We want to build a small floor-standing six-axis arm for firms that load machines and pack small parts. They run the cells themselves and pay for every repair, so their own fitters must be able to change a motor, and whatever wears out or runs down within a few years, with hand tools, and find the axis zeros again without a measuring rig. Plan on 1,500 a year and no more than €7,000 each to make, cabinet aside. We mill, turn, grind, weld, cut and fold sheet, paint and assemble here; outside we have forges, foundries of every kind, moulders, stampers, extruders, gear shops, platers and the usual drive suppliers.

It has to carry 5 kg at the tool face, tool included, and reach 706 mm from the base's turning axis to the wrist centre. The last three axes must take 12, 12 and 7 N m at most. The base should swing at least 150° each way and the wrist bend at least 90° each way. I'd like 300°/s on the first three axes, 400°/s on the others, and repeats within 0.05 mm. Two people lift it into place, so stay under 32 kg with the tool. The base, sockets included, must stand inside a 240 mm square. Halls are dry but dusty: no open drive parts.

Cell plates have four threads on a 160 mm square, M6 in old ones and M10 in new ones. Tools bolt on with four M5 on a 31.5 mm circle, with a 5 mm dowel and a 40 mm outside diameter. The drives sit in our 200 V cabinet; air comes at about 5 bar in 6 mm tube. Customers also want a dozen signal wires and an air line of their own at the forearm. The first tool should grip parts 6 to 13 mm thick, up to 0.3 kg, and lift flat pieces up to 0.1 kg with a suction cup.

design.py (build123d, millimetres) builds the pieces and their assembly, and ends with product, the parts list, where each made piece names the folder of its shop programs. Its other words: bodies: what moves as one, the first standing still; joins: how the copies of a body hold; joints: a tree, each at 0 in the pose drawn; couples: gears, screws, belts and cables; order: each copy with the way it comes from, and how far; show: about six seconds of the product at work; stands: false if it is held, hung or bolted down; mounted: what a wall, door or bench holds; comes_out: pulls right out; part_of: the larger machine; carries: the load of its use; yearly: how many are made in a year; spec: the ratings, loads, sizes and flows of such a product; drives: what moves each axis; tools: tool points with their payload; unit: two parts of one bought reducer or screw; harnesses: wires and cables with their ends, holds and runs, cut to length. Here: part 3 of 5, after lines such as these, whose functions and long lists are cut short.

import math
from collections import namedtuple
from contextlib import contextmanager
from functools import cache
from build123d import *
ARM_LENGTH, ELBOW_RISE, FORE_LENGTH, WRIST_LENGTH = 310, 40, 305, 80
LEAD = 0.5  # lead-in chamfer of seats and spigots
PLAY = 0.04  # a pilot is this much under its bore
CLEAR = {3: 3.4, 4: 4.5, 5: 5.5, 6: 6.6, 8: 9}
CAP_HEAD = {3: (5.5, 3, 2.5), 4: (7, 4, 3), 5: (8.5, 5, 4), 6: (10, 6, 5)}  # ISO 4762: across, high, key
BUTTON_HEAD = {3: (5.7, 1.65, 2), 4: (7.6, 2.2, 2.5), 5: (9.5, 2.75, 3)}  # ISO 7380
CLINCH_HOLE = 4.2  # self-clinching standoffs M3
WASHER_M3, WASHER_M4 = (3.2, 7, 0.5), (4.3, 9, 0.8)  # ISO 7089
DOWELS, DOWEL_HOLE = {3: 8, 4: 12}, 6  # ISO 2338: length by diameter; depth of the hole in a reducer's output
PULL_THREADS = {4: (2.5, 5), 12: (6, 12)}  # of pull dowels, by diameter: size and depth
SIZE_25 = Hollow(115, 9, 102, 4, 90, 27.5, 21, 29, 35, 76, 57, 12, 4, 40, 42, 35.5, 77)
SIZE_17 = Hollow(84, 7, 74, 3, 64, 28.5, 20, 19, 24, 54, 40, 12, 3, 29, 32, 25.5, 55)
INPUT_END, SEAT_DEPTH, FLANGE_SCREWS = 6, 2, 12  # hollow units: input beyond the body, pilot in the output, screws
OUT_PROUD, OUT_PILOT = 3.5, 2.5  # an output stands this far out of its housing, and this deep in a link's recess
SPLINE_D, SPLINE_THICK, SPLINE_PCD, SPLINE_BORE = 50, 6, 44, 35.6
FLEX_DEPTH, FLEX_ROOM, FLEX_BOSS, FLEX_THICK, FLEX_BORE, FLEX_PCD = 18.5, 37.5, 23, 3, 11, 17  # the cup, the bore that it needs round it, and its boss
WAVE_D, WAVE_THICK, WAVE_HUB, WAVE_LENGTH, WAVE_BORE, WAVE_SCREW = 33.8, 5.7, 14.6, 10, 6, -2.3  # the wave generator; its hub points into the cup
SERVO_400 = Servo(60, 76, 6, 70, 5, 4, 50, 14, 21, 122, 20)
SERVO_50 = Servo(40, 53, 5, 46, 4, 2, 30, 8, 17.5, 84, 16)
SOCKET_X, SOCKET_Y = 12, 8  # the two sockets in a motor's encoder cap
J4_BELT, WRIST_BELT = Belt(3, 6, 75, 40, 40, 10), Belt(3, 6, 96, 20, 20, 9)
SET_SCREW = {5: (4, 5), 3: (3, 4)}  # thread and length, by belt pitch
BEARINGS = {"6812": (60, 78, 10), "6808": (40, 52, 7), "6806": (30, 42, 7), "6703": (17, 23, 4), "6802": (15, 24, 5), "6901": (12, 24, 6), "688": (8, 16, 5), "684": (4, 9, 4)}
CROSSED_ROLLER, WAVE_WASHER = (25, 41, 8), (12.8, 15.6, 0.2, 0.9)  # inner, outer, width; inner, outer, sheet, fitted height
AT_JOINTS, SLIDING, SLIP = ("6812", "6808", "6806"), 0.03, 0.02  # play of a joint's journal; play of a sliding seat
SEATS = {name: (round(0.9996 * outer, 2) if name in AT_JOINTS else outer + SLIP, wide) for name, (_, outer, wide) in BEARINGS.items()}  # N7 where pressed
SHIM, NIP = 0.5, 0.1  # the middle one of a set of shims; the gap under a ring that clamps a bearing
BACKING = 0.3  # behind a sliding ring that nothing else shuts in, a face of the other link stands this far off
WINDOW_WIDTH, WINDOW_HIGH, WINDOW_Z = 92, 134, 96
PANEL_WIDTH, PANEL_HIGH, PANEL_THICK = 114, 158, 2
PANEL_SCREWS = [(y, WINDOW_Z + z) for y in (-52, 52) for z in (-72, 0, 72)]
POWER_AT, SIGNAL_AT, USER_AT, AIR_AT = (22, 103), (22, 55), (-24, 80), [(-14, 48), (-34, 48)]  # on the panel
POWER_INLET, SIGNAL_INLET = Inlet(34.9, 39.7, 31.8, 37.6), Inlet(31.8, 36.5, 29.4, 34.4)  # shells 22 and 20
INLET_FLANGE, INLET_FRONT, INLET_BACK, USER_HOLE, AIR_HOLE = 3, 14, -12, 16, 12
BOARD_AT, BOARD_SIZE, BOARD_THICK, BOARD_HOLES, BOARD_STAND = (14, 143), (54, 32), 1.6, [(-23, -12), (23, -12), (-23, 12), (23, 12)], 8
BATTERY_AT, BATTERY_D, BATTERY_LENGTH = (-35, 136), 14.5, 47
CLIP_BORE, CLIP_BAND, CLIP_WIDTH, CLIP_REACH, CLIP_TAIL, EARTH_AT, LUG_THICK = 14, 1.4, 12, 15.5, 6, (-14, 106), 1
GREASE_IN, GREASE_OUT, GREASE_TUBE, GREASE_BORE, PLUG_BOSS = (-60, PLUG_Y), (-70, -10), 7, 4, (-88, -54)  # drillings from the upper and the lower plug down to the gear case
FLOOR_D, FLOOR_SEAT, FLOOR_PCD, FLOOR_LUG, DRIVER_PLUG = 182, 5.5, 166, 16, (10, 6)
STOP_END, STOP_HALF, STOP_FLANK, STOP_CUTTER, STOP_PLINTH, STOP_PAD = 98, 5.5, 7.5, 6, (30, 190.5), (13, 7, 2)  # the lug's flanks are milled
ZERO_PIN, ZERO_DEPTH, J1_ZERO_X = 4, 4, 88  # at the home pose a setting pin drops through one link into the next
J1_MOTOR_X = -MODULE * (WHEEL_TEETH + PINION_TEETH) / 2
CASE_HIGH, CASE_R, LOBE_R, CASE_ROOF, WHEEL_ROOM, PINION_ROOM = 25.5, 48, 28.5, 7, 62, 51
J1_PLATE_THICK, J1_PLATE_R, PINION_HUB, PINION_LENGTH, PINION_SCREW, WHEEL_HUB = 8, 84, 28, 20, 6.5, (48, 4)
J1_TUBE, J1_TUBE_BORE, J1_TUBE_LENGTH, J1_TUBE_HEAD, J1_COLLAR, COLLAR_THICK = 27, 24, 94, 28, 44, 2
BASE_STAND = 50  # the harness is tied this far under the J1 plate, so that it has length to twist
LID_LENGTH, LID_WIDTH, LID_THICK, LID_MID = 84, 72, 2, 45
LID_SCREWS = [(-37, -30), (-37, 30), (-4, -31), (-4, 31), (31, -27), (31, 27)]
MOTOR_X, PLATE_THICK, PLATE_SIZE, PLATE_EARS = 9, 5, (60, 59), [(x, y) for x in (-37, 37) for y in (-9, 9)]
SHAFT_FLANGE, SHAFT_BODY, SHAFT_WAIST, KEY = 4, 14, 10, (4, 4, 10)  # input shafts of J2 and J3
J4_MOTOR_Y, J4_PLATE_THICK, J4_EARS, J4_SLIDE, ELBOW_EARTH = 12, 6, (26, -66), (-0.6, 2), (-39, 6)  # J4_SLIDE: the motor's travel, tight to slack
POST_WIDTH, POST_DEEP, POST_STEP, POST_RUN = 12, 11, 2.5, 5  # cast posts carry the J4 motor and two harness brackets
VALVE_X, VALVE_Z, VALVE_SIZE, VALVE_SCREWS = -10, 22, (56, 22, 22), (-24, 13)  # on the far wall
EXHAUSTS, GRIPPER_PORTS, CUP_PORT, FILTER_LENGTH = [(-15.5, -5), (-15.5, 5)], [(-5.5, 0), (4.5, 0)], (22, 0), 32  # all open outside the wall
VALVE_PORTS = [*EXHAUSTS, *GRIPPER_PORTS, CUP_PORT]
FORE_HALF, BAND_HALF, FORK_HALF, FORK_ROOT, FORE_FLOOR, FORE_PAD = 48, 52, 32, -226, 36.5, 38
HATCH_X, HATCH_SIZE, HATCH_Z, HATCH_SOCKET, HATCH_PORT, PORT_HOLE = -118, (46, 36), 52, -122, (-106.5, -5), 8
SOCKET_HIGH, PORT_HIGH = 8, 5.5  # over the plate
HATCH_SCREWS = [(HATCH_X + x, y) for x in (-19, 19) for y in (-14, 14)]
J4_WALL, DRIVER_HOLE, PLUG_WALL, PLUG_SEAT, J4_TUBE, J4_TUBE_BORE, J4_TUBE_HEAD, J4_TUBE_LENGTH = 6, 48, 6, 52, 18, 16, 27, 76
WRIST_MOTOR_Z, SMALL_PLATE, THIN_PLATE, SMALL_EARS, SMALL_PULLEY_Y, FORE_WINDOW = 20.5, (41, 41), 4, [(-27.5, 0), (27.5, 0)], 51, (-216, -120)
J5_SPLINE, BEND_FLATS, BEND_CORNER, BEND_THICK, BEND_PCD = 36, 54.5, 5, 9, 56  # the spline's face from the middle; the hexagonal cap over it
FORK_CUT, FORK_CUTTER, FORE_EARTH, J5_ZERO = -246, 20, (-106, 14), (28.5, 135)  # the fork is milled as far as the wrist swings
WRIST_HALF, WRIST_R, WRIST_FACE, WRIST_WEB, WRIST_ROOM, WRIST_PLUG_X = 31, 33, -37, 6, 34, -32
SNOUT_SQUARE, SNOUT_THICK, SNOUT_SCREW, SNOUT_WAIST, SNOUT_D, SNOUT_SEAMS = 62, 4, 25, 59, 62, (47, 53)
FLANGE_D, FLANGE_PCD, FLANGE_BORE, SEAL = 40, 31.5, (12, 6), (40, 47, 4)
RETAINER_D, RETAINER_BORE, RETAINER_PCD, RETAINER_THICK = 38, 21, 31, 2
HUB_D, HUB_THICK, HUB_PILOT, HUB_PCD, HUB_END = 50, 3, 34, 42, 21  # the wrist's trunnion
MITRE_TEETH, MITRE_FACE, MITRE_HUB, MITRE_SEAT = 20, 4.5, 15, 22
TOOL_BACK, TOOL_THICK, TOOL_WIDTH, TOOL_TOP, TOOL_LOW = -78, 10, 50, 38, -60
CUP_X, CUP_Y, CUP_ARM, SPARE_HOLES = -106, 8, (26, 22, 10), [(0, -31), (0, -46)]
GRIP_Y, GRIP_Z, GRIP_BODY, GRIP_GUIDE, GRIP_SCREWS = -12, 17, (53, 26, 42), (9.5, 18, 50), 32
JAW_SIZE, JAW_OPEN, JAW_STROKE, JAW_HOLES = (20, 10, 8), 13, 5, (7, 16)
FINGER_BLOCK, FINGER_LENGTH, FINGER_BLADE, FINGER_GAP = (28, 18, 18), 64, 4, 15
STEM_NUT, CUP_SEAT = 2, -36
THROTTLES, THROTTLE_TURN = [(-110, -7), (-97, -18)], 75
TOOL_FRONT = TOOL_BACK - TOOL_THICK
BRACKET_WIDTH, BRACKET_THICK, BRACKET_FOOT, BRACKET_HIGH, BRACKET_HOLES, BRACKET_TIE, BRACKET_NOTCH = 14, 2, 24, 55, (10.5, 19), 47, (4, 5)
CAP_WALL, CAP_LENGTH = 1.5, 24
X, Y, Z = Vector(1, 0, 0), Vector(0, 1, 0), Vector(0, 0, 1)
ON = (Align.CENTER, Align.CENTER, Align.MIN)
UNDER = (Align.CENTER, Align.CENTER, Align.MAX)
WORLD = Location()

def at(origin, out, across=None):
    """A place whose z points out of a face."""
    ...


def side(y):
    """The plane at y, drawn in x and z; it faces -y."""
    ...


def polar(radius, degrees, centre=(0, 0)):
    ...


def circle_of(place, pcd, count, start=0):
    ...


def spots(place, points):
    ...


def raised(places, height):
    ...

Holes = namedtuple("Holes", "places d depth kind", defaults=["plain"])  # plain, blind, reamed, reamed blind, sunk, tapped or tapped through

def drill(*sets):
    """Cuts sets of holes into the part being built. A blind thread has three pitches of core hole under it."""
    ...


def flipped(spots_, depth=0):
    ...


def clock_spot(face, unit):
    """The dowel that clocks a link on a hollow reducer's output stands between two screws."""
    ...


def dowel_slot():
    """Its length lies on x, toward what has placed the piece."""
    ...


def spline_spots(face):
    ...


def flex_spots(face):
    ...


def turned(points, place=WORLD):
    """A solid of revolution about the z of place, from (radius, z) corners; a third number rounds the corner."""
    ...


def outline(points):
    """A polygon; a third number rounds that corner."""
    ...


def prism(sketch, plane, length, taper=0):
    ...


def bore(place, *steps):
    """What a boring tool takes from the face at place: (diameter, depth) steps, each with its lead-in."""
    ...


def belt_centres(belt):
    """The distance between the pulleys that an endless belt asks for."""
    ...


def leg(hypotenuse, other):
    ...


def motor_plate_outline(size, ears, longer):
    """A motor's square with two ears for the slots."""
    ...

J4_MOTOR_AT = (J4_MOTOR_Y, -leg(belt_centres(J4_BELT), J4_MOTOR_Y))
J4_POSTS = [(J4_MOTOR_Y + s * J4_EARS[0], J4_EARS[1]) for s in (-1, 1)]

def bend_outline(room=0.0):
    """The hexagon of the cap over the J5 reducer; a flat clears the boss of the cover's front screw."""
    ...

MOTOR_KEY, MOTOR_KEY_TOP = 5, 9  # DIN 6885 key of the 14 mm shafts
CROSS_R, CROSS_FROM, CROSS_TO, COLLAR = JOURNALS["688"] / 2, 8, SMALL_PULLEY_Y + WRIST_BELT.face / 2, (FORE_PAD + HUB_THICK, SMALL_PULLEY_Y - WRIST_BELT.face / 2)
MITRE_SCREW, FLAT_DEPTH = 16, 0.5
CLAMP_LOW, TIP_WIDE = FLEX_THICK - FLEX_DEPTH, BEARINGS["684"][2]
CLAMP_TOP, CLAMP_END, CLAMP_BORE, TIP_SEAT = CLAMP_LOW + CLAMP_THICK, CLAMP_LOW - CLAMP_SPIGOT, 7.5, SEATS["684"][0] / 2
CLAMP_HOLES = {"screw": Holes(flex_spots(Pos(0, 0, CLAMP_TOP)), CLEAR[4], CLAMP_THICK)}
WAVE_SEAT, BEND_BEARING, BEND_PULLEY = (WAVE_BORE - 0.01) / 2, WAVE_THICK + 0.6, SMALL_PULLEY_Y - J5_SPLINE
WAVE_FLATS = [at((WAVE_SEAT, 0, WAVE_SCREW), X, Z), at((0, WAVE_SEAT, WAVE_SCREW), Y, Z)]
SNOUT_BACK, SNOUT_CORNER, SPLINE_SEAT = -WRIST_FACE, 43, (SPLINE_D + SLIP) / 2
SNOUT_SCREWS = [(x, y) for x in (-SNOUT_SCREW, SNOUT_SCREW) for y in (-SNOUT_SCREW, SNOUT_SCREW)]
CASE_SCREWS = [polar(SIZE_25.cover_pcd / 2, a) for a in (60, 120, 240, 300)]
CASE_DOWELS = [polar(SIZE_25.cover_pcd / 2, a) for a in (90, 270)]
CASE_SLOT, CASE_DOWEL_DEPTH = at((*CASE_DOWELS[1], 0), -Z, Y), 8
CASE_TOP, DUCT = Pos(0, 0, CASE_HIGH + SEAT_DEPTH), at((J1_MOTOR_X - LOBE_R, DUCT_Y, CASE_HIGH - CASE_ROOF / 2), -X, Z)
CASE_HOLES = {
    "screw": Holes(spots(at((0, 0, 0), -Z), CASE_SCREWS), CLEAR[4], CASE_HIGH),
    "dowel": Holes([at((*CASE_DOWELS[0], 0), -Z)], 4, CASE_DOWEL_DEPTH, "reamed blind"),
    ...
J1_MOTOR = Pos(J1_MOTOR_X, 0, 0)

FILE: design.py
BASE_BRACKET = at((16, 0, -BASE_STAND), -Z, X)
J1_PLATE_HOLES = {
    "case": Holes(spots(Pos(0, 0, J1_PLATE_THICK), CASE_SCREWS), CLEAR[4], J1_PLATE_THICK),
    "motor": Holes(circle_of(J1_MOTOR * Pos(0, 0, J1_PLATE_THICK), SERVO_400.pcd, 4, 45), 5, J1_PLATE_THICK, "tapped through"),
    "bracket": Holes([Pos(BASE_BRACKET.position.X + x, BASE_BRACKET.position.Y, J1_PLATE_THICK) for x in BRACKET_HOLES], 4, J1_PLATE_THICK, "tapped through"),
    "dowel": Holes(spots(Pos(0, 0, J1_PLATE_THICK), CASE_DOWELS), 4, J1_PLATE_THICK, "reamed"),
    "drain": Holes(circle_of(Pos(0, 0, J1_PLATE_THICK), 55, 2, 90), 5, J1_PLATE_THICK, "tapped through"),
}


def case_outline():
    touch = math.degrees(math.acos((CASE_R - LOBE_R) / J1_MOTOR_X))
    lobe = (J1_MOTOR_X, 0)
    with BuildSketch() as sketch:
        with BuildLine():
            ThreePointArc(polar(CASE_R, -touch), (CASE_R, 0), polar(CASE_R, touch))
            Line(polar(CASE_R, touch), polar(LOBE_R, touch, lobe))
            ThreePointArc(*(polar(LOBE_R, a, lobe) for a in (touch, 180, -touch)))
            Line(polar(LOBE_R, -touch, lobe), polar(CASE_R, -touch))
        make_face()
    return sketch.sketch


def make_gear_case():  # holds the grease round the J1 gears; fresh grease comes in over the mesh, and drives the old out beyond the pinion
    with BuildPart() as case:
        add(prism(case_outline(), Plane.XY, CASE_HIGH + SEAT_DEPTH))
        add(bore(CASE_TOP, (SIZE_25.body + PLAY, SEAT_DEPTH)), mode=Mode.SUBTRACT)
        Cylinder(WHEEL_ROOM / 2, CASE_HIGH, align=ON, mode=Mode.SUBTRACT)
        with Locations(J1_MOTOR):
            Cylinder(PINION_ROOM / 2, CASE_HIGH - CASE_ROOF, align=ON, mode=Mode.SUBTRACT)
        add(prism(dowel_slot(), Plane(CASE_SLOT), -CASE_DOWEL_DEPTH), mode=Mode.SUBTRACT)
        drill(*CASE_HOLES.values())
    return case.part


def j1_plate_outline():
    nose = -leg(J1_PLATE_R, 20)
    return outline([(CASE_R, -CASE_R, CASE_R - 1), (CASE_R, CASE_R, CASE_R - 1), (-25, CASE_R, 30), (nose + 3, 31, 5), (nose - 1, 0, 40), (nose + 3, -31, 5), (-25, -CASE_R, 30)])


J1_PLATE_BORES = {
    "seat of the tube": (at((0, 0, 0), -Z), (J1_COLLAR + 0.4, COLLAR_THICK), (J1_TUBE_HEAD, J1_PLATE_THICK + 0.4)),
    "pilot of the motor": (at((J1_MOTOR_X, 0, 0), -Z), (SERVO_400.pilot + PLAY, J1_PLATE_THICK + 0.4)),
}


def make_swivel_motor_plate():  # two dowels place it on the case, which is piloted on the reducer: that sets the gears' centres
    with BuildPart() as plate:
        add(prism(j1_plate_outline(), Plane.XY, J1_PLATE_THICK))
        for seats in J1_PLATE_BORES.values():
            add(bore(*seats), mode=Mode.SUBTRACT)
        drill(*J1_PLATE_HOLES.values())
    return plate.part


# The J4 plate is drawn in the elbow's y and z, and faces the rear.
J4_PLATE_PILOT = (Pos(*J4_MOTOR_AT, J4_PLATE_THICK), (SERVO_50.pilot + PLAY, J4_PLATE_THICK + 0.4))
J4_PLATE_HOLES = {"motor": Holes(circle_of(J4_PLATE_PILOT[0], SERVO_50.pcd, SERVO_50.screws, 135), SERVO_50.screw, J4_PLATE_THICK, "tapped through")}


def roll_plate_outline():
    (y, z), half = J4_MOTOR_AT, SERVO_50.square / 2 + 1
    ear, low, high = J4_EARS[0] + POST_WIDTH / 2, J4_EARS[1] - 7, J4_EARS[1] + 7
    corners = [(ear, low, 5), (ear, high, 4), (half, high, 3.5), (half, z + half, 3)]
    return outline([(y + s * across, *rest) for s in (1, -1) for across, *rest in corners[::s]])


def roll_plate_slots():
    with BuildSketch() as slots:
        with Locations(*[(y, z - sum(J4_SLIDE) / 2) for y, z in J4_POSTS]):
            SlotCenterToCenter(J4_SLIDE[1] - J4_SLIDE[0], CLEAR[4], rotation=90)
    return slots.sketch


def make_roll_motor_plate():  # leads the motor's heat into the elbow's posts, and comes out with motor and pulley
    with BuildPart() as plate:
        add(prism(roll_plate_outline(), Plane.XY, J4_PLATE_THICK))
        add(prism(roll_plate_slots(), Plane.XY, J4_PLATE_THICK), mode=Mode.SUBTRACT)
        add(bore(*J4_PLATE_PILOT), mode=Mode.SUBTRACT)
        drill(*J4_PLATE_HOLES.values())
    return plate.part


# The cap lies on the cheek's pad, on z = 0.
BEND_SPLINE = SPLINE_THICK + J5_SPLINE - FORE_PAD
BEND_LIP = BEND_BEARING + BEARINGS["6703"][2] + J5_SPLINE - FORE_PAD
BEND_BORES = (at((0, 0, 0), -Z), (SPLINE_D + SLIP, BEND_SPLINE), (FLEX_ROOM, BEND_SPLINE + 0.7), (SEATS["6703"][0], BEND_LIP))
BEND_TOP, BEND_OPENING = Pos(0, 0, BEND_THICK), 21
BEND_SCREWS = {"spline": spline_spots(BEND_TOP), "cheek": circle_of(BEND_TOP, BEND_PCD, 6, 30)}
BEND_HOLES = {
    "screw": Holes(BEND_SCREWS["spline"] + BEND_SCREWS["cheek"], CLEAR[3], BEND_THICK),
    "head": Holes(BEND_SCREWS["spline"], 6, CAP_HEAD[3][1], "sunk"),
}


def bend_crown():
    """The corners outside it are milled down for the heads of the cheek's screws."""
    with BuildSketch() as crown:
        RegularPolygon(BEND_PCD / 2 - CAP_HEAD[3][0] / 2 - 0.5, 6, major_radius=False)
    return crown.sketch


def make_bend_cap():  # holds the J5 spline and the sleeve to the cheek, and carries the input shaft's bearing
    with BuildPart() as cap:
        add(prism(bend_outline(), Plane.XY, BEND_THICK))
        add(bore(*BEND_BORES), mode=Mode.SUBTRACT)
        Cylinder(BEND_OPENING / 2, BEND_THICK, align=ON, mode=Mode.SUBTRACT)
        with BuildSketch(Plane(BEND_TOP)):
            Circle(BEND_PCD)
            add(bend_crown(), mode=Mode.SUBTRACT)
        extrude(amount=-CAP_HEAD[3][1], mode=Mode.SUBTRACT)
        drill(*BEND_HOLES.values())
    return cap.part


WRIST_OUT = FLEX_DEPTH - J5_SPLINE
WRIST_FRONT, WRIST_PAD = at((WRIST_FACE, 0, 0), -X), at((0, WRIST_OUT, 0), -Y)
RETAINER_Z = MITRE_SEAT + BEARINGS["6802"][2]
WRIST_BORES = {
    "near": (at((0, -WRIST_HALF, 0), -Y), SEATS["6808"], (FLEX_ROOM, WRIST_HALF + WRIST_OUT), (FLEX_BORE, WRIST_HALF + WRIST_OUT + WRIST_WEB + 0.5)),
    "far": (at((0, WRIST_HALF, 0), Y), SEATS["6806"], (WRIST_ROOM + 4, 12), (WRIST_ROOM - 3.5, WRIST_HALF - WRIST_OUT - WRIST_WEB)),
    "front": (WRIST_FRONT, (SNOUT_WAIST, 2.3), (SPLINE_D + 1, 6.5), (RETAINER_D + 1, SNOUT_BACK - RETAINER_Z + NIP), (SEATS["6802"][0], SNOUT_BACK - MITRE_SEAT), (22, 29)),
}
WRIST_SHOULDER, RING_RELIEF = at((0, BEARINGS["6808"][2] - WRIST_HALF, 0), -Y), 48
WRIST_TOP = Pos(WRIST_PLUG_X, 0, SNOUT_SQUARE / 2 + 1)
WRIST_HOLES = {
    "cup": Holes(flex_spots(WRIST_PAD), 4, WRIST_WEB, "tapped through"),
    "zero": Holes([at((0, WRIST_HALF, 0), Y) * Pos(*polar(*J5_ZERO))], 3, ZERO_DEPTH, "reamed blind"),
    "nose": Holes(spots(WRIST_FRONT, SNOUT_SCREWS), 4, 8, "tapped"),
    "retainer": Holes(circle_of(at((NIP - RETAINER_Z, 0, 0), -X), RETAINER_PCD, 3, 90), 3, 5, "tapped"),
    "plug seat": Holes([WRIST_TOP], 6.5, 0.2, "sunk"),
    "plug": Holes([WRIST_TOP], 3, 7, "tapped through"),  # grease for the J6 reducer
}


def wrist_outline():
    high = SNOUT_SQUARE / 2 + 1
    with BuildSketch() as sketch:
        with BuildLine():
            touch = math.degrees(math.atan2(high, WRIST_FACE) - math.acos(WRIST_R / math.hypot(high, WRIST_FACE)))
            ThreePointArc(polar(WRIST_R, -touch), (WRIST_R, 0), polar(WRIST_R, touch))
            Polyline(polar(WRIST_R, touch), (WRIST_FACE, high), (WRIST_FACE, -high), polar(WRIST_R, -touch))
        make_face()
    return sketch.sketch


def make_wrist_housing():  # sealed bearings close the rooms of both reducers and of the mitre gears, which are packed with grease
    with BuildPart() as wrist:
        add(prism(wrist_outline(), side(WRIST_HALF), 2 * WRIST_HALF))
        for seats in WRIST_BORES.values():
            add(bore(*seats), mode=Mode.SUBTRACT)
        with Locations(WRIST_SHOULDER):  # relief behind the near bearing's inner ring, which it shuts in with its shim
            Cylinder(RING_RELIEF / 2, BACKING, align=UNDER, mode=Mode.SUBTRACT)
        with BuildSketch(Plane(WRIST_PAD)):  # relief under the cup's diaphragm
            Circle(FLEX_ROOM / 2)
            Circle(FLEX_BOSS / 2, mode=Mode.SUBTRACT)
        extrude(amount=-1, mode=Mode.SUBTRACT)
        drill(*WRIST_HOLES.values())
    return wrist.part


TOOL_REAR, TOOL_FACE = at((TOOL_BACK, 0, 0), X), at((TOOL_FRONT, 0, 0), -X)

GRIP_HOLES = [(GRIP_Y, GRIP_Z + s * GRIP_SCREWS / 2) for s in (-1, 1)]
ARM_HOLES_AT = [(CUP_Y + y, TOOL_LOW + CUP_ARM[2] / 2) for y in (-6, 6)]
TOOL_SCREWS = circle_of(TOOL_FACE, FLANGE_PCD, 4, -45)[:3]  # the flange's fourth thread lies behind the gripper
TOOL_HOLES = {
    "flange": Holes(TOOL_SCREWS, CLEAR[5], TOOL_THICK - 2),
    "flange head": Holes(TOOL_SCREWS, 9, 5, "sunk"),
    "dowel": Holes([at((TOOL_FRONT, 0, -FLANGE_PCD / 2), -X)], 5, TOOL_THICK - 2, "reamed"),
    "screw": Holes(spots(TOOL_REAR, GRIP_HOLES + ARM_HOLES_AT + SPARE_HOLES), CLEAR[4], TOOL_THICK),
    "head": Holes(spots(TOOL_REAR, GRIP_HOLES + ARM_HOLES_AT), 8, 6.2, "sunk"),
}


def tool_outline():
    with BuildSketch() as sketch:
        with Locations((0, (TOOL_TOP + TOOL_LOW) / 2)):
            Rectangle(TOOL_WIDTH, TOOL_TOP - TOOL_LOW)
    return sketch.sketch


def make_tool_plate():
    with BuildPart() as plate:
        add(prism(tool_outline(), Plane.YZ.offset(TOOL_FRONT), TOOL_THICK))
        add(bore(TOOL_REAR, (FLANGE_D + PLAY, TOOL_BACK + WRIST_LENGTH)), mode=Mode.SUBTRACT)
        drill(*TOOL_HOLES.values())
    return plate.part


CUP_ARM_HOLES = {
    "plate": Holes(spots(at((TOOL_FRONT, 0, 0), X), ARM_HOLES_AT), 4, 9, "tapped"),
    "stem": Holes([Pos(CUP_X, CUP_Y, TOOL_LOW + CUP_ARM[2])], 8.2, CUP_ARM[2]),
}


def make_cup_arm():
    with BuildPart() as arm:
        with Locations((TOOL_FRONT, CUP_Y, TOOL_LOW)):
            Box(*CUP_ARM, align=(Align.MAX, Align.CENTER, Align.MIN))
        drill(*CUP_ARM_HOLES.values())
    return arm.part


# A finger is drawn with its root on x = 0 and its gripping face on z = 0.
FINGER_POCKET = JAW_OPEN + JAW_SIZE[2] - FINGER_GAP / 2
FINGER_HOLES = {"screw": Holes([Pos(1 - x, 0, FINGER_BLOCK[2]) for x in JAW_HOLES], CLEAR[3], FINGER_BLOCK[2] - FINGER_POCKET)}


def finger_outline():
    block, _, high = FINGER_BLOCK
    return outline([(0, 0), (0, high), (-block, high), (-block, FINGER_BLADE, 3), (3 - FINGER_LENGTH, FINGER_BLADE), (-FINGER_LENGTH, 1), (-FINGER_LENGTH, 0)])


def finger_pocket():
    with BuildSketch() as pocket:
        RectangleRounded(2 * (JAW_SIZE[0] + 2.5), JAW_SIZE[1] + 0.1, 3.2)
    return pocket.sketch


def make_finger():
    with BuildPart() as finger:
        add(prism(finger_outline(), side(FINGER_BLOCK[1] / 2), FINGER_BLOCK[1]))
        add(prism(finger_pocket(), Plane.XY, FINGER_POCKET), mode=Mode.SUBTRACT)
        drill(*FINGER_HOLES.values())
    return finger.part


# ================================================================ Sheet pieces, each on z = 0
def sheet(sketch, thick, holes=()):
    with BuildPart() as plate:
        add(prism(sketch, Plane.XY, thick))
        drill(*holes)
    return plate.part


def motor_taps(motor, place, thick):
    return {"motor": Holes(circle_of(place * Pos(0, 0, thick), motor.pcd, motor.screws, 45), motor.screw, thick, "tapped through")}


def slotted_plate(motor, size, ears, turn):
    with BuildSketch() as sketch:
        add(motor_plate_outline(size, ears, 0 if turn else 1.5))
        Circle(motor.pilot / 2 + 0.15, mode=Mode.SUBTRACT)
        with Locations(*ears):
            SlotCenterToCenter(2, CLEAR[4], rotation=turn, mode=Mode.SUBTRACT)
    return sketch.sketch


BIG_PLATE_HOLES, SMALL_PLATE_HOLES = motor_taps(SERVO_400, WORLD, PLATE_THICK), motor_taps(SERVO_50, WORLD, THIN_PLATE)


def make_arm_motor_plate():  # slides to tension the belt
    return sheet(slotted_plate(SERVO_400, PLATE_SIZE, PLATE_EARS, 90), PLATE_THICK, BIG_PLATE_HOLES.values())


def make_wrist_motor_plate():
    return sheet(slotted_plate(SERVO_50, SMALL_PLATE, SMALL_EARS, 0), THIN_PLATE, SMALL_PLATE_HOLES.values())


def retainer_outline():
    with BuildSketch() as sketch:
        Circle(RETAINER_D / 2)
        Circle(RETAINER_BORE / 2, mode=Mode.SUBTRACT)
        with PolarLocations(RETAINER_PCD / 2, 3, 90):
            Circle(CLEAR[3] / 2, mode=Mode.SUBTRACT)
    return sketch.sketch


def make_bearing_retainer():  # clamps the twist shaft's bearing on its shoulder
    return sheet(retainer_outline(), RETAINER_THICK)


def lid_outline():
    with BuildSketch() as sketch:
        add(outline([(-LID_LENGTH / 2, -LID_WIDTH / 2, 4), (14, -LID_WIDTH / 2, 30), (LID_LENGTH / 2 - 3, 3 - LID_WIDTH / 2, 5), (LID_LENGTH / 2 + 4, 0, 70),
                     (LID_LENGTH / 2 - 3, LID_WIDTH / 2 - 3, 5), (14, LID_WIDTH / 2, 30), (-LID_LENGTH / 2, LID_WIDTH / 2, 4)]))
        with Locations(*LID_SCREWS):
            Circle(CLEAR[4] / 2, mode=Mode.SUBTRACT)
    return sketch.sketch


def make_turret_cover():
    return sheet(lid_outline(), LID_THICK)


def hatch_outline():
    with BuildSketch() as sketch:
        RectangleRounded(*HATCH_SIZE, 4)
        with Locations(*[(x - HATCH_X, y) for x, y in HATCH_SCREWS]):
            Circle(CLEAR[3] / 2, mode=Mode.SUBTRACT)
        with Locations((HATCH_SOCKET - HATCH_X, 0)):
            Circle(USER_HOLE / 2 + 0.1, mode=Mode.SUBTRACT)
        with Locations((HATCH_PORT[0] - HATCH_X, HATCH_PORT[1])):
            Circle(PORT_HOLE / 2 + 0.1, mode=Mode.SUBTRACT)
    return sketch.sketch


def make_socket_plate():
    return sheet(hatch_outline(), PANEL_THICK)


def floor_outline():
    with BuildSketch() as sketch:
        Circle(FLOOR_D / 2)
        with PolarLocations(FLOOR_PCD / 2, 4, 45):
            Circle(CLEAR[4] / 2, mode=Mode.SUBTRACT)
    return sketch.sketch


def make_base_floor():
    return sheet(floor_outline(), PANEL_THICK)


def inlet_screws(inlet, centre=(0, 0)):
    return [(centre[0] + y * inlet.screws / 2, centre[1] + z * inlet.screws / 2) for y in (-1, 1) for z in (-1, 1)]


CLIP_AT = (BATTERY_AT[0] + CLIP_REACH, BATTERY_AT[1])
INLETS = {"Cable inlet": (POWER_INLET, POWER_AT), "Signal inlet": (SIGNAL_INLET, SIGNAL_AT)}
INLET_SCREWS = [screw for inlet in INLETS.values() for screw in inlet_screws(*inlet)]
BOARD_POSTS = [(BOARD_AT[0] + x, BOARD_AT[1] + y) for x, y in BOARD_HOLES]


def panel_outline():
    with BuildSketch() as sketch:
        with Locations((0, WINDOW_Z)):
            RectangleRounded(PANEL_WIDTH, PANEL_HIGH, 5)
        with Locations(*PANEL_SCREWS):
            Circle(CLEAR[4] / 2, mode=Mode.SUBTRACT)
        for inlet, centre in INLETS.values():
            with Locations(centre):
                Circle(inlet.hole / 2, mode=Mode.SUBTRACT)
        with Locations(*INLET_SCREWS):
            Circle(1.6, mode=Mode.SUBTRACT)
        with Locations(USER_AT):
            Circle(USER_HOLE / 2 + 0.1, mode=Mode.SUBTRACT)
        with Locations(*AIR_AT):
            Circle(AIR_HOLE / 2 + 0.1, mode=Mode.SUBTRACT)
        for d, points in ((CLINCH_HOLE, BOARD_POSTS), (4, [EARTH_AT]), (5, [CLIP_AT])):  # for self-clinching standoffs and studs
            with Locations(*points):
                Circle(d / 2, mode=Mode.SUBTRACT)
    return sketch.sketch


def make_connector_plate():
    return sheet(panel_outline(), PANEL_THICK)


def make_harness_bracket():  # the harness is tied to its capped tongue, at the notches
    t = BRACKET_THICK
    with BuildPart() as bracket:
        add(prism(outline([(0, 0, 2 * t), (BRACKET_FOOT, 0), (BRACKET_FOOT, t), (t, t, t), (t, BRACKET_HIGH), (0, BRACKET_HIGH)]), side(BRACKET_WIDTH / 2), BRACKET_WIDTH))
        with Locations(*[(x, 0, t) for x in BRACKET_HOLES]):
            Hole(CLEAR[4] / 2)
        with Locations((0, -BRACKET_WIDTH / 2, BRACKET_TIE), (0, BRACKET_WIDTH / 2, BRACKET_TIE)):
            Box(4 * t, *BRACKET_NOTCH, mode=Mode.SUBTRACT)
    return bracket.part


def make_battery_board():
    with BuildPart() as board:
        Box(*BOARD_SIZE, BOARD_THICK, align=ON)
        with Locations(*BOARD_HOLES):
            Hole(1.6)
    return board.part


# ================================================================ Bought parts, by their outer sizes
def hexagon_socket(high, key):
    with BuildSketch(Plane.XY.offset(high)) as socket:
        RegularPolygon(key / 2, 6, major_radius=False)
    return socket.sketch


@cache
def cap_screw(d, length):
    across, high, key = CAP_HEAD[d]
    with BuildPart() as screw:
        add(turned([(0, -length), (d / 2, -length), (d / 2, 0), (across / 2, 0), (across / 2, high - 0.3), (across / 2 - 0.3, high), (0, high)]))
        extrude(hexagon_socket(high, key), amount=-0.55 * high, mode=Mode.SUBTRACT)
    return screw.part


@cache
def button_screw(d, length):
    across, high, key = BUTTON_HEAD[d]
    with BuildPart() as screw:
        add(turned([(0, -length), (d / 2, -length), (d / 2, 0), (across / 2, 0), (across / 2, 0.2 * high), (0.38 * across, 0.72 * high), (0.65 * key, high), (0, high)]))
        extrude(hexagon_socket(high, key), amount=-0.6 * high, mode=Mode.SUBTRACT)
    return screw.part


@cache
def set_screw(d, length):
    with BuildPart() as screw:
        Cylinder(d / 2, length, align=UNDER)
        extrude(hexagon_socket(0, d / 2), amount=-0.4 * length, mode=Mode.SUBTRACT)
    return screw.part


@cache
def ring(inner, outer, high):
    with BuildPart() as washer:
        Cylinder(outer / 2, high, align=ON)
        Hole(inner / 2)
    return washer.part


@cache
def hexagon(flats, high, hole=0, stud=0, length=0, depth=None):
    """A nut, a hexagon bolt or a standoff."""
    with BuildPart() as part:
        with BuildSketch():
            RegularPolygon(flats / 2, 6, major_radius=False)
        extrude(amount=high)
        if stud:
            Cylinder(stud / 2, length, align=UNDER)
        if hole:
            with Locations((0, 0, high)):
                Hole(hole / 2, depth)
    return part.part


def dowel(d, length):
    with BuildPart() as pin:
        Cylinder(d / 2, length, align=ON)
    return pin.part


def pull_dowel(d, length):
    """Its upper end is tapped for a puller."""
    with BuildPart() as pin:
        Cylinder(d / 2, length, align=ON)
        with Locations((0, 0, length)):
            Hole(PULL_THREADS[d][0] / 2, PULL_THREADS[d][1])
    return pin.part


def make_wave_washer():
    """Three waves, drawn at the fitted height; it is 1.9 high when free."""
    inner, outer, thick, high = WAVE_WASHER
    rise = (high - thick) / 2
    rims = [Edge.make_spline([(*polar(d / 2, a), rise + rise * math.cos(math.radians(3 * a))) for a in range(0, 360, 10)], periodic=True) for d in (inner, outer)]
    with BuildPart() as washer:
        extrude(Face.make_surface_from_curves(*rims), amount=thick, dir=Z)
    return washer.part


def bearing_ring(name, outer):
    small, big, wide = BEARINGS.get(name, CROSSED_ROLLER)
    mid = (small + big) / 2
    return ring(mid + 0.1, big, wide) if outer else ring(small, mid, wide)


def make_key():
    with BuildPart() as key:
        with BuildSketch():
            SlotOverall(KEY[2], KEY[0])
        extrude(amount=KEY[1])
    return key.part


def unit_holes(unit):
    return {"output": Holes(circle_of(Pos(0, 0, unit.out), unit.out_pcd, unit.out_n), unit.out_m, 6),
            "input": Holes(circle_of(at((0, 0, -unit.depth - INPUT_END), -Z), unit.end_pcd, 6), 3, 4.5),
            "cover": Holes(circle_of(at((0, 0, -unit.depth), -Z), unit.cover_pcd, 12), 4, 10)}


def reducer_housing(unit):
    """A hollow strain wave unit seats with its flange on z = 0; the output looks up and the input down."""
    r, low = unit.body / 2, -unit.depth
    with BuildPart() as case:
        add(turned([(unit.shaft / 2 + 0.05, low), (r - 0.8, low), (r, low + 0.8), (r, 0), (unit.flange / 2, 0), (unit.flange / 2, unit.thick), (r, unit.thick), (r, unit.out - OUT_PROUD),
                    (unit.face / 2 + 0.05, unit.out - OUT_PROUD), (unit.face / 2 + 0.05, 2), (unit.shaft / 2 + 0.05, 2)]))
        drill(Holes(circle_of(Pos(0, 0, unit.thick), unit.pcd, FLANGE_SCREWS), unit.hole + 0.5, unit.thick), unit_holes(unit)["cover"])
    return case.part


def reducer_output(unit):
    with BuildPart() as disc:
        add(turned([(unit.shaft / 2 + 0.05, 2.1), (unit.face / 2, 2.1), (unit.face / 2, unit.out - 0.3), (unit.face / 2 - 0.3, unit.out), (unit.seat / 2, unit.out), (unit.seat / 2, unit.out - SEAT_DEPTH), (unit.shaft / 2 + 0.05, unit.out - SEAT_DEPTH)]))
        drill(unit_holes(unit)["output"], Holes(clock_spot(Pos(0, 0, unit.out), unit), unit.out_m, DOWEL_HOLE))
    return disc.part


def reducer_input(unit):
    low, top = -unit.depth - INPUT_END, unit.out - SEAT_DEPTH - 0.5
    with BuildPart() as shaft:
        add(turned([(unit.bore / 2, low), (unit.end / 2, low), (unit.end / 2, -unit.depth - 0.4), (unit.shaft / 2, -unit.depth - 0.4), (unit.shaft / 2, top), (unit.bore / 2, top)]))
        drill(unit_holes(unit)["input"])
    return shaft.part


def circular_spline():
    with BuildPart() as spline:
        Cylinder(SPLINE_D / 2, SPLINE_THICK, align=ON)
        chamfer(spline.edges().filter_by(GeomType.CIRCLE), LEAD)
        Hole(SPLINE_BORE / 2)
        drill(Holes(spline_spots(Pos(0, 0, SPLINE_THICK)), 3.5, SPLINE_THICK))
    return spline.part


def flexspline():
    teeth, inner, boss, low = SPLINE_BORE / 2 - 0.15, WAVE_D / 2 + 0.1, FLEX_BOSS / 2, -FLEX_DEPTH
    with BuildPart() as cup:
        add(turned([(FLEX_BORE / 2, low), (boss, low), (boss, low + 0.2), (inner + 0.45, low + 0.2, 1.9), (inner + 0.45, -0.4), (teeth, 0), (teeth, SPLINE_THICK),
                    (inner, SPLINE_THICK), (inner, low + 0.65, 1.45), (boss, low + 0.65), (boss, CLAMP_LOW), (FLEX_BORE / 2, CLAMP_LOW)]))
        drill(Holes(flex_spots(Pos(0, 0, CLAMP_LOW)), CLEAR[4], FLEX_THICK))
    return cup.part


WAVE_TAPS = Holes(raised(WAVE_FLATS, WAVE_HUB / 2 - WAVE_SEAT), 3, (WAVE_HUB - WAVE_BORE) / 2)


def wave_generator():
    with BuildPart() as plug:
        Cylinder(WAVE_D / 2, WAVE_THICK, align=ON)
        with Locations((0, 0, WAVE_THICK)):
            Cylinder(WAVE_HUB / 2, WAVE_LENGTH, align=UNDER)
        Hole(WAVE_BORE / 2)
        drill(WAVE_TAPS._replace(depth=WAVE_HUB / 2 - 2))
    return plug.part


def motor_sockets(motor):
    """Mouths of the power and the encoder socket."""
    return [(SOCKET_X, y, motor.cap / 2 - motor.length) for y in (-SOCKET_Y, SOCKET_Y - 1)]


def motor_case(motor):
    """An AC servo with brake and encoder: mounting face on z = 0, shaft up."""
    core = 0.3 * motor.square
    with BuildPart() as case:
        with BuildSketch():
            Rectangle(motor.square, motor.square)
            Circle(motor.corner / 2, mode=Mode.INTERSECT)
        extrude(amount=motor.cap - motor.length)
        with Locations(*circle_of(Pos(0, 0, -motor.flange), motor.pcd, motor.screws, 45)):  # room for the screws
            Cylinder(CAP_HEAD[motor.screw][0] / 2 + 0.6, motor.length, align=UNDER, mode=Mode.SUBTRACT)
        drill(Holes(circle_of(WORLD, motor.pcd, motor.screws, 45), CLEAR[motor.screw], motor.flange))
        Cylinder(motor.pilot / 2, 2.5, align=ON)
        with BuildSketch(Plane.XY.offset(-motor.length)):  # encoder cap
            Circle(motor.square / 2 - 1.5)
            with Locations((SOCKET_X, 0)):
                Rectangle(40, 60, align=(Align.MIN, Align.CENTER), mode=Mode.SUBTRACT)
        extrude(amount=motor.cap)
        for mouth, (wide, high, deep) in zip(motor_sockets(motor), ((10.3, 7.3, 6.2), (10.4, 4.6, 3.2))):
            with Locations(mouth):
                Box(deep, wide, high, align=(Align.MAX, Align.CENTER, Align.CENTER), mode=Mode.SUBTRACT)
        add(turned([(0, 3), (motor.shaft / 2 + 0.05, 3), (motor.shaft / 2 + 0.05, -9.9), (core + 0.05, -9.9), (core + 0.05, -0.45 * motor.length - 0.1), (0, -0.45 * motor.length - 0.1)]), mode=Mode.SUBTRACT)
    return case.part


def motor_rotor(motor):
    core = 0.3 * motor.square
    with BuildPart() as rotor:
        add(turned([(0, motor.reach), (motor.shaft / 2, motor.reach), (motor.shaft / 2, -10), (core, -10), (core, -0.45 * motor.length), (0, -0.45 * motor.length)]))
        if motor.shaft > 10:
            with Locations((0, 0, motor.reach - 1)):
                Box(MOTOR_KEY_TOP, MOTOR_KEY, motor.reach - 9, align=(Align.MIN, Align.CENTER, Align.MAX))
        else:
            with Locations((motor.shaft / 2 - FLAT_DEPTH + 1, 0, motor.reach)):
                Box(2, 10, 10, align=UNDER, mode=Mode.SUBTRACT)
    return rotor.part


def pitch_radius(belt, teeth):
    return belt.pitch * teeth / (2 * math.pi)


def pulley(belt, teeth, shaft, key=None, flanged=True):
    """A hubless pulley about z = 0, with a groove on +x; a set screw bears there on the key (width, height from the axis) or the flat.
    One of each pair has no flanges, so that the belt slides on and off from the side."""
    p, wide = belt.pitch, belt.face
    r = pitch_radius(belt, teeth) - 0.12 * p
    groove = ((r, -0.36 * p), (r - 0.44 * p, -0.2 * p), (r - 0.44 * p, 0.2 * p), (r, 0.36 * p))
    with BuildPart() as wheel:
        with BuildSketch():
            Polygon(*(polar(a, 360 * k / teeth + math.degrees(b / r)) for k in range(teeth) for a, b in groove), align=None)
        extrude(amount=wide / 2, both=True)
        if flanged:
            with Locations((0, 0, wide / 2 - 0.5), (0, 0, 0.5 - wide / 2)):
                Cylinder(r + 0.7 * p, 1)
        Hole(shaft / 2)
        if key:
            Box(key[1] + 0.3, key[0] + 0.02, wide, align=(Align.MIN, Align.CENTER, Align.CENTER), mode=Mode.SUBTRACT)
        if shaft < SIZE_17.bore:
            with Locations(at((0, 0, 0), X)):
                Cylinder(SET_SCREW[p][0] / 2, r + 1, align=ON, mode=Mode.SUBTRACT)
    return wheel.part


def ring_pulley():
    """Bored for the hollow input of J4, and screwed to it."""
    half = J4_BELT.face / 2
    with BuildPart() as wheel:
        add(pulley(J4_BELT, J4_BELT.driven, SIZE_17.bore))
        with Locations((0, 0, -half)):
            Cylinder(SIZE_17.end / 2 + 0.01, SEAT_DEPTH, align=ON, mode=Mode.SUBTRACT)
        drill(Holes(circle_of(Pos(0, 0, half), SIZE_17.end_pcd, 6), CLEAR[3], 2 * half))
    return wheel.part


def belt_geometry(belt):
    centres, big, small = belt_centres(belt), pitch_radius(belt, belt.driven), pitch_radius(belt, belt.driver)
    slant = math.asin((big - small) / centres)
    return centres, big, small, slant, centres * math.cos(slant)


def belt_point(belt, s, h):
    """The point s along the pitch line and h outside it; the driven pulley is at the origin and the driver on +x."""
    centres, big, small, slant, run = belt_geometry(belt)
    wrap = small * (math.pi - 2 * slant)
    if s < run:
        return (big + h) * math.sin(slant) + s * math.cos(slant), (big + h) * math.cos(slant) - s * math.sin(slant)
    if s < run + wrap:
        return polar(small + h, 90 - math.degrees(slant + (s - run) / small), (centres, 0))
    if s < 2 * run + wrap:
        s -= run + wrap
        return centres + (small + h) * math.sin(slant) - s * math.cos(slant), -(small + h) * math.cos(slant) - s * math.sin(slant)
    return polar(big + h, math.degrees(slant - (s - 2 * run - wrap) / big) - 90)


def timing_belt(belt):
    p = belt.pitch
    centres, big, small, slant, _ = belt_geometry(belt)
    tooth = ((-0.3, -0.125), (-0.15, -0.5), (0.15, -0.5), (0.3, -0.125))
    touch, back = 90 - math.degrees(slant), 0.23 * p
    with BuildPart() as loop:
        with BuildSketch():
            with BuildLine():
                far = ThreePointArc(*(polar(small + back, a, (centres, 0)) for a in (touch, 0, -touch)))
                near = ThreePointArc(*(polar(big + back, a) for a in (-touch, 180, touch)))
                Line(far @ 1, near @ 0)
                Line(near @ 1, far @ 0)
            make_face()
            Polygon(*[belt_point(belt, (k + 0.5 + u) * p, (h + 0.01) * p) for k in range(belt.teeth) for u, h in tooth][::-1], align=None, mode=Mode.SUBTRACT)
        extrude(amount=belt.width / 2, both=True)
    return loop.part


def belt_places(belt, driven, driver, out):
    """Places of the belt and of both pulleys, turned so that their grooves take its teeth."""
    centres, big, small, slant, run = belt_geometry(belt)
    place = at(driven, out, Vector(driver) - Vector(driven))
    first = 90 - math.degrees(slant) + math.degrees(belt.pitch / 2 / big)
    second = 90 - math.degrees(slant) - math.degrees((belt.pitch / 2 - run) % belt.pitch / small)
    return place, place * Rot(0, 0, first), place * Pos(centres, 0, 0) * Rot(0, 0, second)


def make_mitre_gear():
    """Module 1, 20 teeth; the pitch cone's apex is at the origin and the hub points up. A tooth stands on +x."""
    cone = MITRE_TEETH / 2 * math.sqrt(2)
    inner, k = (cone - MITRE_FACE) / cone, math.sqrt(0.5)
    heel, hub_end = MITRE_TEETH / 2, HUB_END - SHIM
    flank = ((-1.3, 0.86), (-0.5, 0.84), (0, 0.72), (0.5, 0.53), (0.95, 0.3))  # height over the pitch cone, half thickness
    points = [(h, -w) for h, w in flank] + [(h, w) for h, w in flank[::-1]]
    root = (heel - 1.2 * k, heel + 1.2 * k)
    with BuildPart() as tooth:
        for scale_by in (inner, 1):
            with BuildSketch(Plane((heel * scale_by, 0, heel * scale_by), x_dir=(k, 0, -k), z_dir=(k, 0, k))):
                Polygon(*[(h * scale_by, w * scale_by) for h, w in points], align=None)
        loft(ruled=True)
    with BuildPart() as gear:
        add(turned([(0, root[1] * inner), (root[0] * inner + 0.05, root[1] * inner), (root[0] + 0.05, root[1] + 0.1), (MITRE_HUB / 2, root[1] + 1.6), (MITRE_HUB / 2, hub_end - 0.5), (5, hub_end - 0.5), (5, hub_end), (0, hub_end)]))
        with PolarLocations(0, MITRE_TEETH):
            add(tooth.part)
        Hole(CROSS_R)
        with Locations(at((0, 0, MITRE_SCREW), X)):
            Cylinder(1.5, MITRE_HUB, align=ON, mode=Mode.SUBTRACT)
    return gear.part


def make_eyebolt():  # JIS B 1168 M8
    with BuildPart() as eye:
        add(turned([(0, -15), (4, -15), (4, 0), (8, 0), (7.5, 2), (4, 5), (0, 5)]))
        with Locations(at((0, 0, 17), Y)):
            Torus(13.15, 3.15)
    return eye.part


def make_gripper_body():
    """Its back is on x = 0 and the jaws point to -x."""
    long, wide, high = GRIP_BODY
    with BuildPart() as body:
        Box(long, wide, high, align=(Align.MAX, Align.CENTER, Align.CENTER))
        chamfer(body.edges().filter_by(Axis.X), 0.8)
        with Locations(*[(0, y, z) for y in (-wide / 2, wide / 2) for z in (-7.5, 7.5)]):  # grooves for reed switches
            Box(long, 6, 3, align=(Align.MAX, Align.CENTER, Align.CENTER), mode=Mode.SUBTRACT)
        drill(Holes([at((x, -wide / 2, s * z), -Y) for x, z in ((-28, 15), (-46, 13)) for s in (-1, 1)], 4, 6), *GRIP_TAPS)
        with Locations((-long, 0, 0)):
            Box(*GRIP_GUIDE, align=(Align.MAX, Align.CENTER, Align.CENTER))
        with Locations(*[(-long, 0, s * (high + GRIP_GUIDE[2]) / 4) for s in (-1, 1)]):  # end stops of the guide
            Box(4, 10, (GRIP_GUIDE[2] - high) / 2, align=(Align.MIN, Align.CENTER, Align.CENTER))
        with Locations((-long - GRIP_GUIDE[0], 0, 0)):
            Box(5, JAW_SIZE[1] + 0.1, 2 * (JAW_OPEN + JAW_SIZE[2]) + 0.2, align=(Align.MIN, Align.CENTER, Align.CENTER), mode=Mode.SUBTRACT)
    return body.part


GRIP_TAPS = [Holes([at((0, 0, s * GRIP_SCREWS / 2), X) for s in (-1, 1)], 4, 8), Holes([Pos(x - TOOL_FRONT, y - GRIP_Y, GRIP_BODY[2] / 2) for x, y in THROTTLES], 5, 4)]
JAW_TAPS = Holes([Pos(-x, 0, JAW_SIZE[2]) for x in JAW_HOLES], 3, JAW_SIZE[2])


def make_gripper_jaw():
    with BuildPart() as jaw:
        with Locations((4.95, 0, 0)):
            Box(JAW_SIZE[0] + 4.95, *JAW_SIZE[1:], align=(Align.MAX, Align.CENTER, Align.MIN))
        drill(JAW_TAPS)
    return jaw.part


def make_throttle():
    """An air throttle, M5, for 4 mm hose, which leaves along +x."""
    with BuildPart() as valve:
        add(turned([(0, -3.5), (2.5, -3.5), (2.5, 0), (4, 0), (4, 2), (4.7, 2), (4.7, 13), (3.5, 13), (3.5, 16), (1.5, 16), (1.5, 19), (2.6, 19), (2.6, 23), (0, 23)]))
        with Locations(at((0, 0, 8), X)):
            Cylinder(4, 13, align=ON)
    return valve.part


def make_elbow_fitting():
    """M5, for 4 mm hose, which leaves along +x."""
    with BuildPart() as fitting:
        add(turned([(0, -3.5), (2.5, -3.5), (2.5, 0), (4, 0), (4, 14.5), (0, 14.5)]))
        with Locations(at((0, 0, 10.5), X)):
            Cylinder(3.8, 12, align=ON)
    return fitting.part


def make_vacuum_filter():
    """A swivel elbow M5 with a clear bowl, which unscrews to change the element; a 4 mm hose leaves along +x."""
    with BuildPart() as bowl:
        add(make_elbow_fitting())
        add(turned([(0, 6), (4.5, 6), (5, 6.5), (5, FILTER_LENGTH - 5), (3.8, FILTER_LENGTH - 4), (3.8, FILTER_LENGTH), (0, FILTER_LENGTH)], at((0, 0, 10.5), X)))
    return bowl.part


def make_silencer():
    with BuildPart() as silencer:
        add(turned([(0, -3.5), (2.5, -3.5), (2.5, 0), (4, 0), (4, 7), (3.4, 7), (3, 12, 1.5), (0, 12)]))
    return silencer.part


VALVE_TAPS = [Holes([Pos(x, 0, 0) for x in VALVE_SCREWS], 4, 8), Holes(spots(WORLD, VALVE_PORTS), 5, 4)]
VALVE_INLET, VALVE_PLUG = (VALVE_SIZE[0] / 2 + 3, 0, -VALVE_SIZE[1] / 2 - 3), (20, 0, -VALVE_SIZE[1])


def make_valve_block():
    """Two solenoid valves and an ejector; its outlets and both exhausts are on z = 0, its inlet on the end and its socket on the other side."""
    long, deep, high = VALVE_SIZE
    with BuildPart() as block:
        Box(long, high, deep, align=UNDER)
        with Locations(at(VALVE_INLET, X)):
            Cylinder(5.5, 3, align=UNDER)
        with Locations(VALVE_PLUG):
            Box(5, 10.2, 4.7, align=ON, mode=Mode.SUBTRACT)
        drill(*VALVE_TAPS)
    return block.part


def make_cup_stem():
    """A stem, M8, with a hose nipple above and a barb for the cup below; z = 0 is the top of its arm."""
    with BuildPart() as stem:
        add(turned([(1, 22), (2.8, 22), (2.8, 12), (3.2, 12), (3.2, 6), (4, 6), (4, -15), (2.4, -15), (2.4, -23), (5, -23), (5, CUP_SEAT),
                    (2.2, CUP_SEAT), (2.2, CUP_SEAT - 2), (3, CUP_SEAT - 2), (2.2, CUP_SEAT - 5), (1, CUP_SEAT - 5)]))
    return stem.part


def make_suction_cup():
    with BuildPart() as cup:
        add(turned([(2, 0), (5.5, 0), (5.5, -4), (3, -7.5), (4.7, -10), (2.6, -12.5), (4.6, -15.5), (3.8, -15.5), (1.6, -12.5), (3.4, -10), (1.6, -7.5), (1.6, -5), (2.2, -5), (3, -2), (2, -2)]))
    return cup.part


def make_flange_seal():
    """A lip seal; its rubber is drawn free, larger than its seat and smaller than the flange."""
    inner, outer, wide = SEAL[0] / 2, SEAL[1] / 2, SEAL[2]
    with BuildPart() as seal:
        add(turned([(outer - 0.3, 0), (outer + 0.15, 0.5), (outer + 0.15, wide), (inner + 1, wide), (inner - 0.3, 1.2), (inner + 0.5, 0.4), (inner + 1.6, 0.4), (inner + 2.2, wide - 1.2), (outer - 1.3, wide - 1.2), (outer - 1.3, 0)]))
    return seal.part


def inlet_taps(inlet):
    return Holes(spots(WORLD, inlet_screws(inlet)), 3, INLET_FLANGE)


def receptacle(inlet):
    """A round socket with 41 crimp contacts; three bayonet pins lock the plug and five keyways turn it one way. z = 0 is the panel's inner face."""
    r = inlet.shell / 2
    with BuildPart() as socket:
        with BuildSketch():
            RectangleRounded(inlet.flange, inlet.flange, 2)
        extrude(amount=-INLET_FLANGE)
        add(turned([(0, INLET_BACK), (r, INLET_BACK), (r, INLET_FRONT - LEAD), (r - LEAD, INLET_FRONT), (r - 2, INLET_FRONT), (r - 2, 3), (0, 3)]))
        with Locations(*[Rot(0, 0, angle) * at((r - 1, 0, INLET_FRONT - 3), X) for angle in (90, 210, 330)]):
            Cylinder(1, 2, align=ON)
        with Locations(*[Rot(0, 0, angle) * Pos(r - 2, 0, 3) for angle in (90, 170, 232, 286, 23)]):
            Box(2, 2, INLET_FRONT, align=ON, mode=Mode.SUBTRACT)
        with Locations(*[p for pcd, count in ((0, 1), (0.25, 6), (0.5, 14), (0.74, 20)) for p in circle_of(Pos(0, 0, 3), pcd * inlet.shell, count)]):
            Cylinder(0.5, 6, align=ON)
        drill(inlet_taps(inlet))
    return socket.part


PORT_TOP, PORT_LOW, PORT_MOUTH = PANEL_THICK + PORT_HIGH, -22, (13, 0, -16)


def make_air_port():
    """A bulkhead elbow: its neck goes up through the plate on z = 0 and is tapped M5; a 4 mm hose leaves along +x."""
    with BuildPart() as port:
        add(turned([(0, PORT_LOW), (5, PORT_LOW), (5, -10), (4.6, -10), (4.6, 0), (PORT_HOLE / 2, 0), (PORT_HOLE / 2, PORT_TOP), (2.5, PORT_TOP), (2.5, -1), (0, -1)]))
        with Locations(at((0, 0, PORT_MOUTH[2]), X)):
            Cylinder(4, PORT_MOUTH[0], align=ON)
    return port.part


def make_grease_tube():
    """A rubber-coated plug-in tube; its collar lies on z = 0, and its ends are drawn free, larger than their holes."""
    r, inner = GREASE_TUBE / 2 + 0.15, GREASE_BORE / 2
    with BuildPart() as tube:
        add(turned([(inner, -3.5), (r - LEAD, -3.5), (r, -3), (r, 0), (r + 1, 0), (r + 1, 0.6), (r, 0.6), (r, 3.5), (r - LEAD, 4), (inner, 4)]))
    return tube.part


def make_deck_plug():
    """Drawn free, larger than its hole."""
    with BuildPart() as plug:
        Cone(DRIVER_PLUG[0] / 2 + 0.25, DRIVER_PLUG[0] / 2 - 0.2, DRIVER_PLUG[1], align=ON)
    return plug.part


def make_stop_pad():
    with BuildPart() as pad:
        Box(*STOP_PAD, align=ON)
    return pad.part


def make_user_socket():
    """A round panel socket, M16, under its dust cap."""
    with BuildPart() as socket:
        add(turned([(0, -10), (USER_HOLE / 2, -10), (USER_HOLE / 2, 0), (9.5, 0), (9.5, 2), (8, 2), (8, 2.6), (9, 2.6), (9, SOCKET_HIGH, 1.2), (0, SOCKET_HIGH)]))
    return socket.part


def make_air_union():
    with BuildPart() as union:
        add(turned([(2, -14), (5, -14), (5, -9), (AIR_HOLE / 2, -9), (AIR_HOLE / 2, 0), (8, 0), (8, 3), (5.5, 3), (5.5, 8), (3, 8), (3, 0), (2, 0)]))
    return union.part


def make_battery():
    with BuildPart() as pack:
        Cylinder(BATTERY_D / 2, BATTERY_LENGTH)
    return pack.part


CLIP_AXIS = (CLIP_REACH, 0, CLIP_BORE / 2 + CLIP_BAND)


def make_battery_clip():
    """A nylon P-clip, closed and drawn free, smaller than the cell; its legs lie on z = 0, with the hole at the origin."""
    with BuildPart() as clip:
        with Locations(at(CLIP_AXIS, Y)):
            Cylinder(CLIP_BORE / 2 + CLIP_BAND, CLIP_WIDTH)
        with Locations((-CLIP_TAIL, 0, 0)):
            Box(CLIP_TAIL + CLIP_REACH - 1, CLIP_WIDTH, 2 * CLIP_BAND, align=(Align.MIN, Align.CENTER, Align.MIN))
        with Locations(at(CLIP_AXIS, Y)):
            Cylinder(CLIP_BORE / 2, CLIP_WIDTH, mode=Mode.SUBTRACT)
        Hole(5.3 / 2)
    return clip.part


def make_tongue_cap():
    """A soft cap, pushed over a harness bracket's tongue, in the bracket's coordinates."""
    with BuildPart() as cap:
        with Locations((BRACKET_THICK / 2, 0, BRACKET_HIGH + CAP_WALL)):
            Box(BRACKET_THICK + 2 * CAP_WALL, BRACKET_WIDTH + 2 * CAP_WALL, CAP_LENGTH, align=UNDER)
        fillet(cap.edges().filter_by(Axis.Z), CAP_WALL)
        with Locations((BRACKET_THICK / 2, 0, BRACKET_HIGH)):
            Box(BRACKET_THICK - 0.2, BRACKET_WIDTH - 0.2, CAP_LENGTH, align=UNDER, mode=Mode.SUBTRACT)
    return cap.part


def make_tie_mount():
    with BuildPart() as mount:
        Box(15, 10, 5, align=ON)
        with Locations((0, 0, 2)):
            Box(8.4, 10, 3, align=ON, mode=Mode.SUBTRACT)
        with Locations((0, 0, 2.2)):
            Box(15, 5, 1.5, align=ON, mode=Mode.SUBTRACT)
        Hole(CLEAR[4] / 2)
    return mount.part


def make_hole_plug():
    """Four barbed fingers catch behind the wall."""
    r = DRIVER_HOLE / 2 - 0.15
    with BuildPart() as plug:
        add(turned([(0, 1.5), (r + 2, 1.5), (r + 2, 0), (r, 0), (r, -PLUG_WALL - 0.1), (r + 0.6, -PLUG_WALL - 0.3), (r - 0.2, -PLUG_WALL - 2.5), (r - 1.2, -PLUG_WALL - 2.5), (r - 1.2, 0), (0, 0)]))
        with PolarLocations(r, 4):
            Box(14, 24, PLUG_WALL + 3, align=UNDER, mode=Mode.SUBTRACT)
    return plug.part


# ================================================================ Where each copy sits, in the order of assembly
PLACES, BODIES, STEPS, JOINS = {}, {"base": []}, [[]], []


def place(piece, body, *where):
    known = PLACES.setdefault(piece, [])
    names = [f"{piece}-{len(known) + k + 1}" for k in range(len(where))]
    known += where
    BODIES.setdefault(body, []).extend(names)
    return names


def where(name):
    piece, _, number = name.rpartition("-")
    return PLACES[piece][int(number) - 1]


def point(frame, *xyz):
    return [round(v, 3) for v in (frame * Pos(*xyz)).position]


def way(frame, direction=Z):
    return [round(v, 5) for v in (frame * Pos(direction)).position - frame.position]

def put(names, source, travel=40):
    STEPS[-1].append({"put": names, "from": list(source), "travel": travel})
    return names[0]


def fit(piece, body, *spots_, travel=40, sense=1):
    """Copies that go in along their own z."""
    return put(place(piece, body, *spots_), way(spots_[0], Z * sense), travel)


def screws(kind, d, length, body, spots_, travel=30):
    return fit(f"{kind} screw M{d}x{length}", body, *spots_, travel=travel)


def on(frame, holes, height=0):
    return [frame * p for p in raised(holes.places, height)]


@contextmanager
def built_aside(name, source, travel):
    STEPS.append([])
    yield
    steps = STEPS.pop()
    STEPS[-1] += [{"group": name, "steps": steps}, {"put": ["@" + name], "from": list(source), "travel": travel}]


def bearing(name, spot, inner_body, outer_body, source, travel=30):
    rings = place(f"Bearing {name} inner ring", inner_body, spot) + place(f"Bearing {name} outer ring", outer_body, spot)
    put(rings, source, travel)
    return rings


def reducer(size, source, *parts):
    """Housing, output and input of one unit, each as (body, place)."""
    names = [place(f"Reducer {size} {part}", *spot)[0] for part, spot in zip(("housing", "output", "input"), parts)]
    put(names, source, 70)
    return names


def clamped_cup(size, body, spot, length):
    """The cup of a component set, screwed to its link from inside."""
    cup = fit(f"Reducer {size} cup", body, spot)
    fit("Cup clamp", body, spot)
    screws("Cap", 4, length, body, on(spot, CLAMP_HOLES["screw"]), 50)
    return cup


def generator_on(shaft, size, body, link, spot):
    """A wave generator, pushed against its shaft's shoulder, and then the bearing on the tip."""
    generator = fit(f"Reducer {size} generator", body, spot, travel=30, sense=-1)
    for turn in (0, 90):
        grub(body, spot * Location((0, 0, WAVE_SCREW), (0, 0, turn)), WAVE_SEAT - FLAT_DEPTH, *SET_SCREW[3])
    JOINS.append([bearing("684", spot * Pos(0, 0, CLAMP_TOP - TIP_WIDE), body, link, way(spot, -Z), 15)[0], shaft, "press"])
    return generator


def shimmed_mitre(body, spot):
    """Each gear is pushed home on a shim, chosen so that the cones meet and the backlash is 0.05 to 0.1."""
    fit("Gear shim", body, spot * Pos(0, 0, HUB_END - SHIM), travel=20, sense=-1)
    gear = fit("Mitre gear", body, spot, travel=20, sense=-1)
    grub(body, spot * Pos(0, 0, MITRE_SCREW), CROSS_R - FLAT_DEPTH, *SET_SCREW[3])
    return gear


def servo(size, motor, body, rotor_body, spot, rotor_spot, length):
    names = place(f"Motor {size}", body, spot) + place(f"Rotor {size}", rotor_body, rotor_spot)
    put(names, way(spot, -Z), 30)
    screws("Cap", motor.screw, length, body, flipped(circle_of(spot, motor.pcd, motor.screws, 45), motor.flange), motor.length)
    return names


def pin(d, body, host, spots_, travel=30, kind="Dowel"):
    """Dowels that are pressed half way into host; spots_ lie on the joint's face and point to where they come from."""
    names = place(f"{kind} {d}x{DOWELS[d]}", body, *raised(spots_, -DOWELS[d] / 2))
    JOINS.extend([name, host, "press"] for name in names)
    put(names, way(spots_[0]), travel)


def washed_screws(length, body, spots_, travel):
    """M3 cap screws whose heads would sink into aluminium."""
    fit("Washer M3", body, *spots_, travel=travel)
    screws("Cap", 3, length, body, raised(spots_, WASHER_M3[2]), travel)


def grub(body, spot, seat, d, length):
    """A set screw that bears at the radius seat on +x of spot."""
    return screws("Set", d, length, body, [spot * at((seat + length, 0, 0), X)], 12)


def keyed_pulley(piece, belt, body, spot, seat):
    name = fit(piece, body, spot)
    grub(body, spot, seat, *SET_SCREW[belt.pitch])
    return name


def lay_belt(piece, body, spot):
    """The belt is looped on while its motor is slid in, and then tensioned; "threaded" is the nearest word"""
    names = place(piece, body, spot)
    STEPS[-1].append({"put": names, "in_place": "threaded"})
    return names[0]
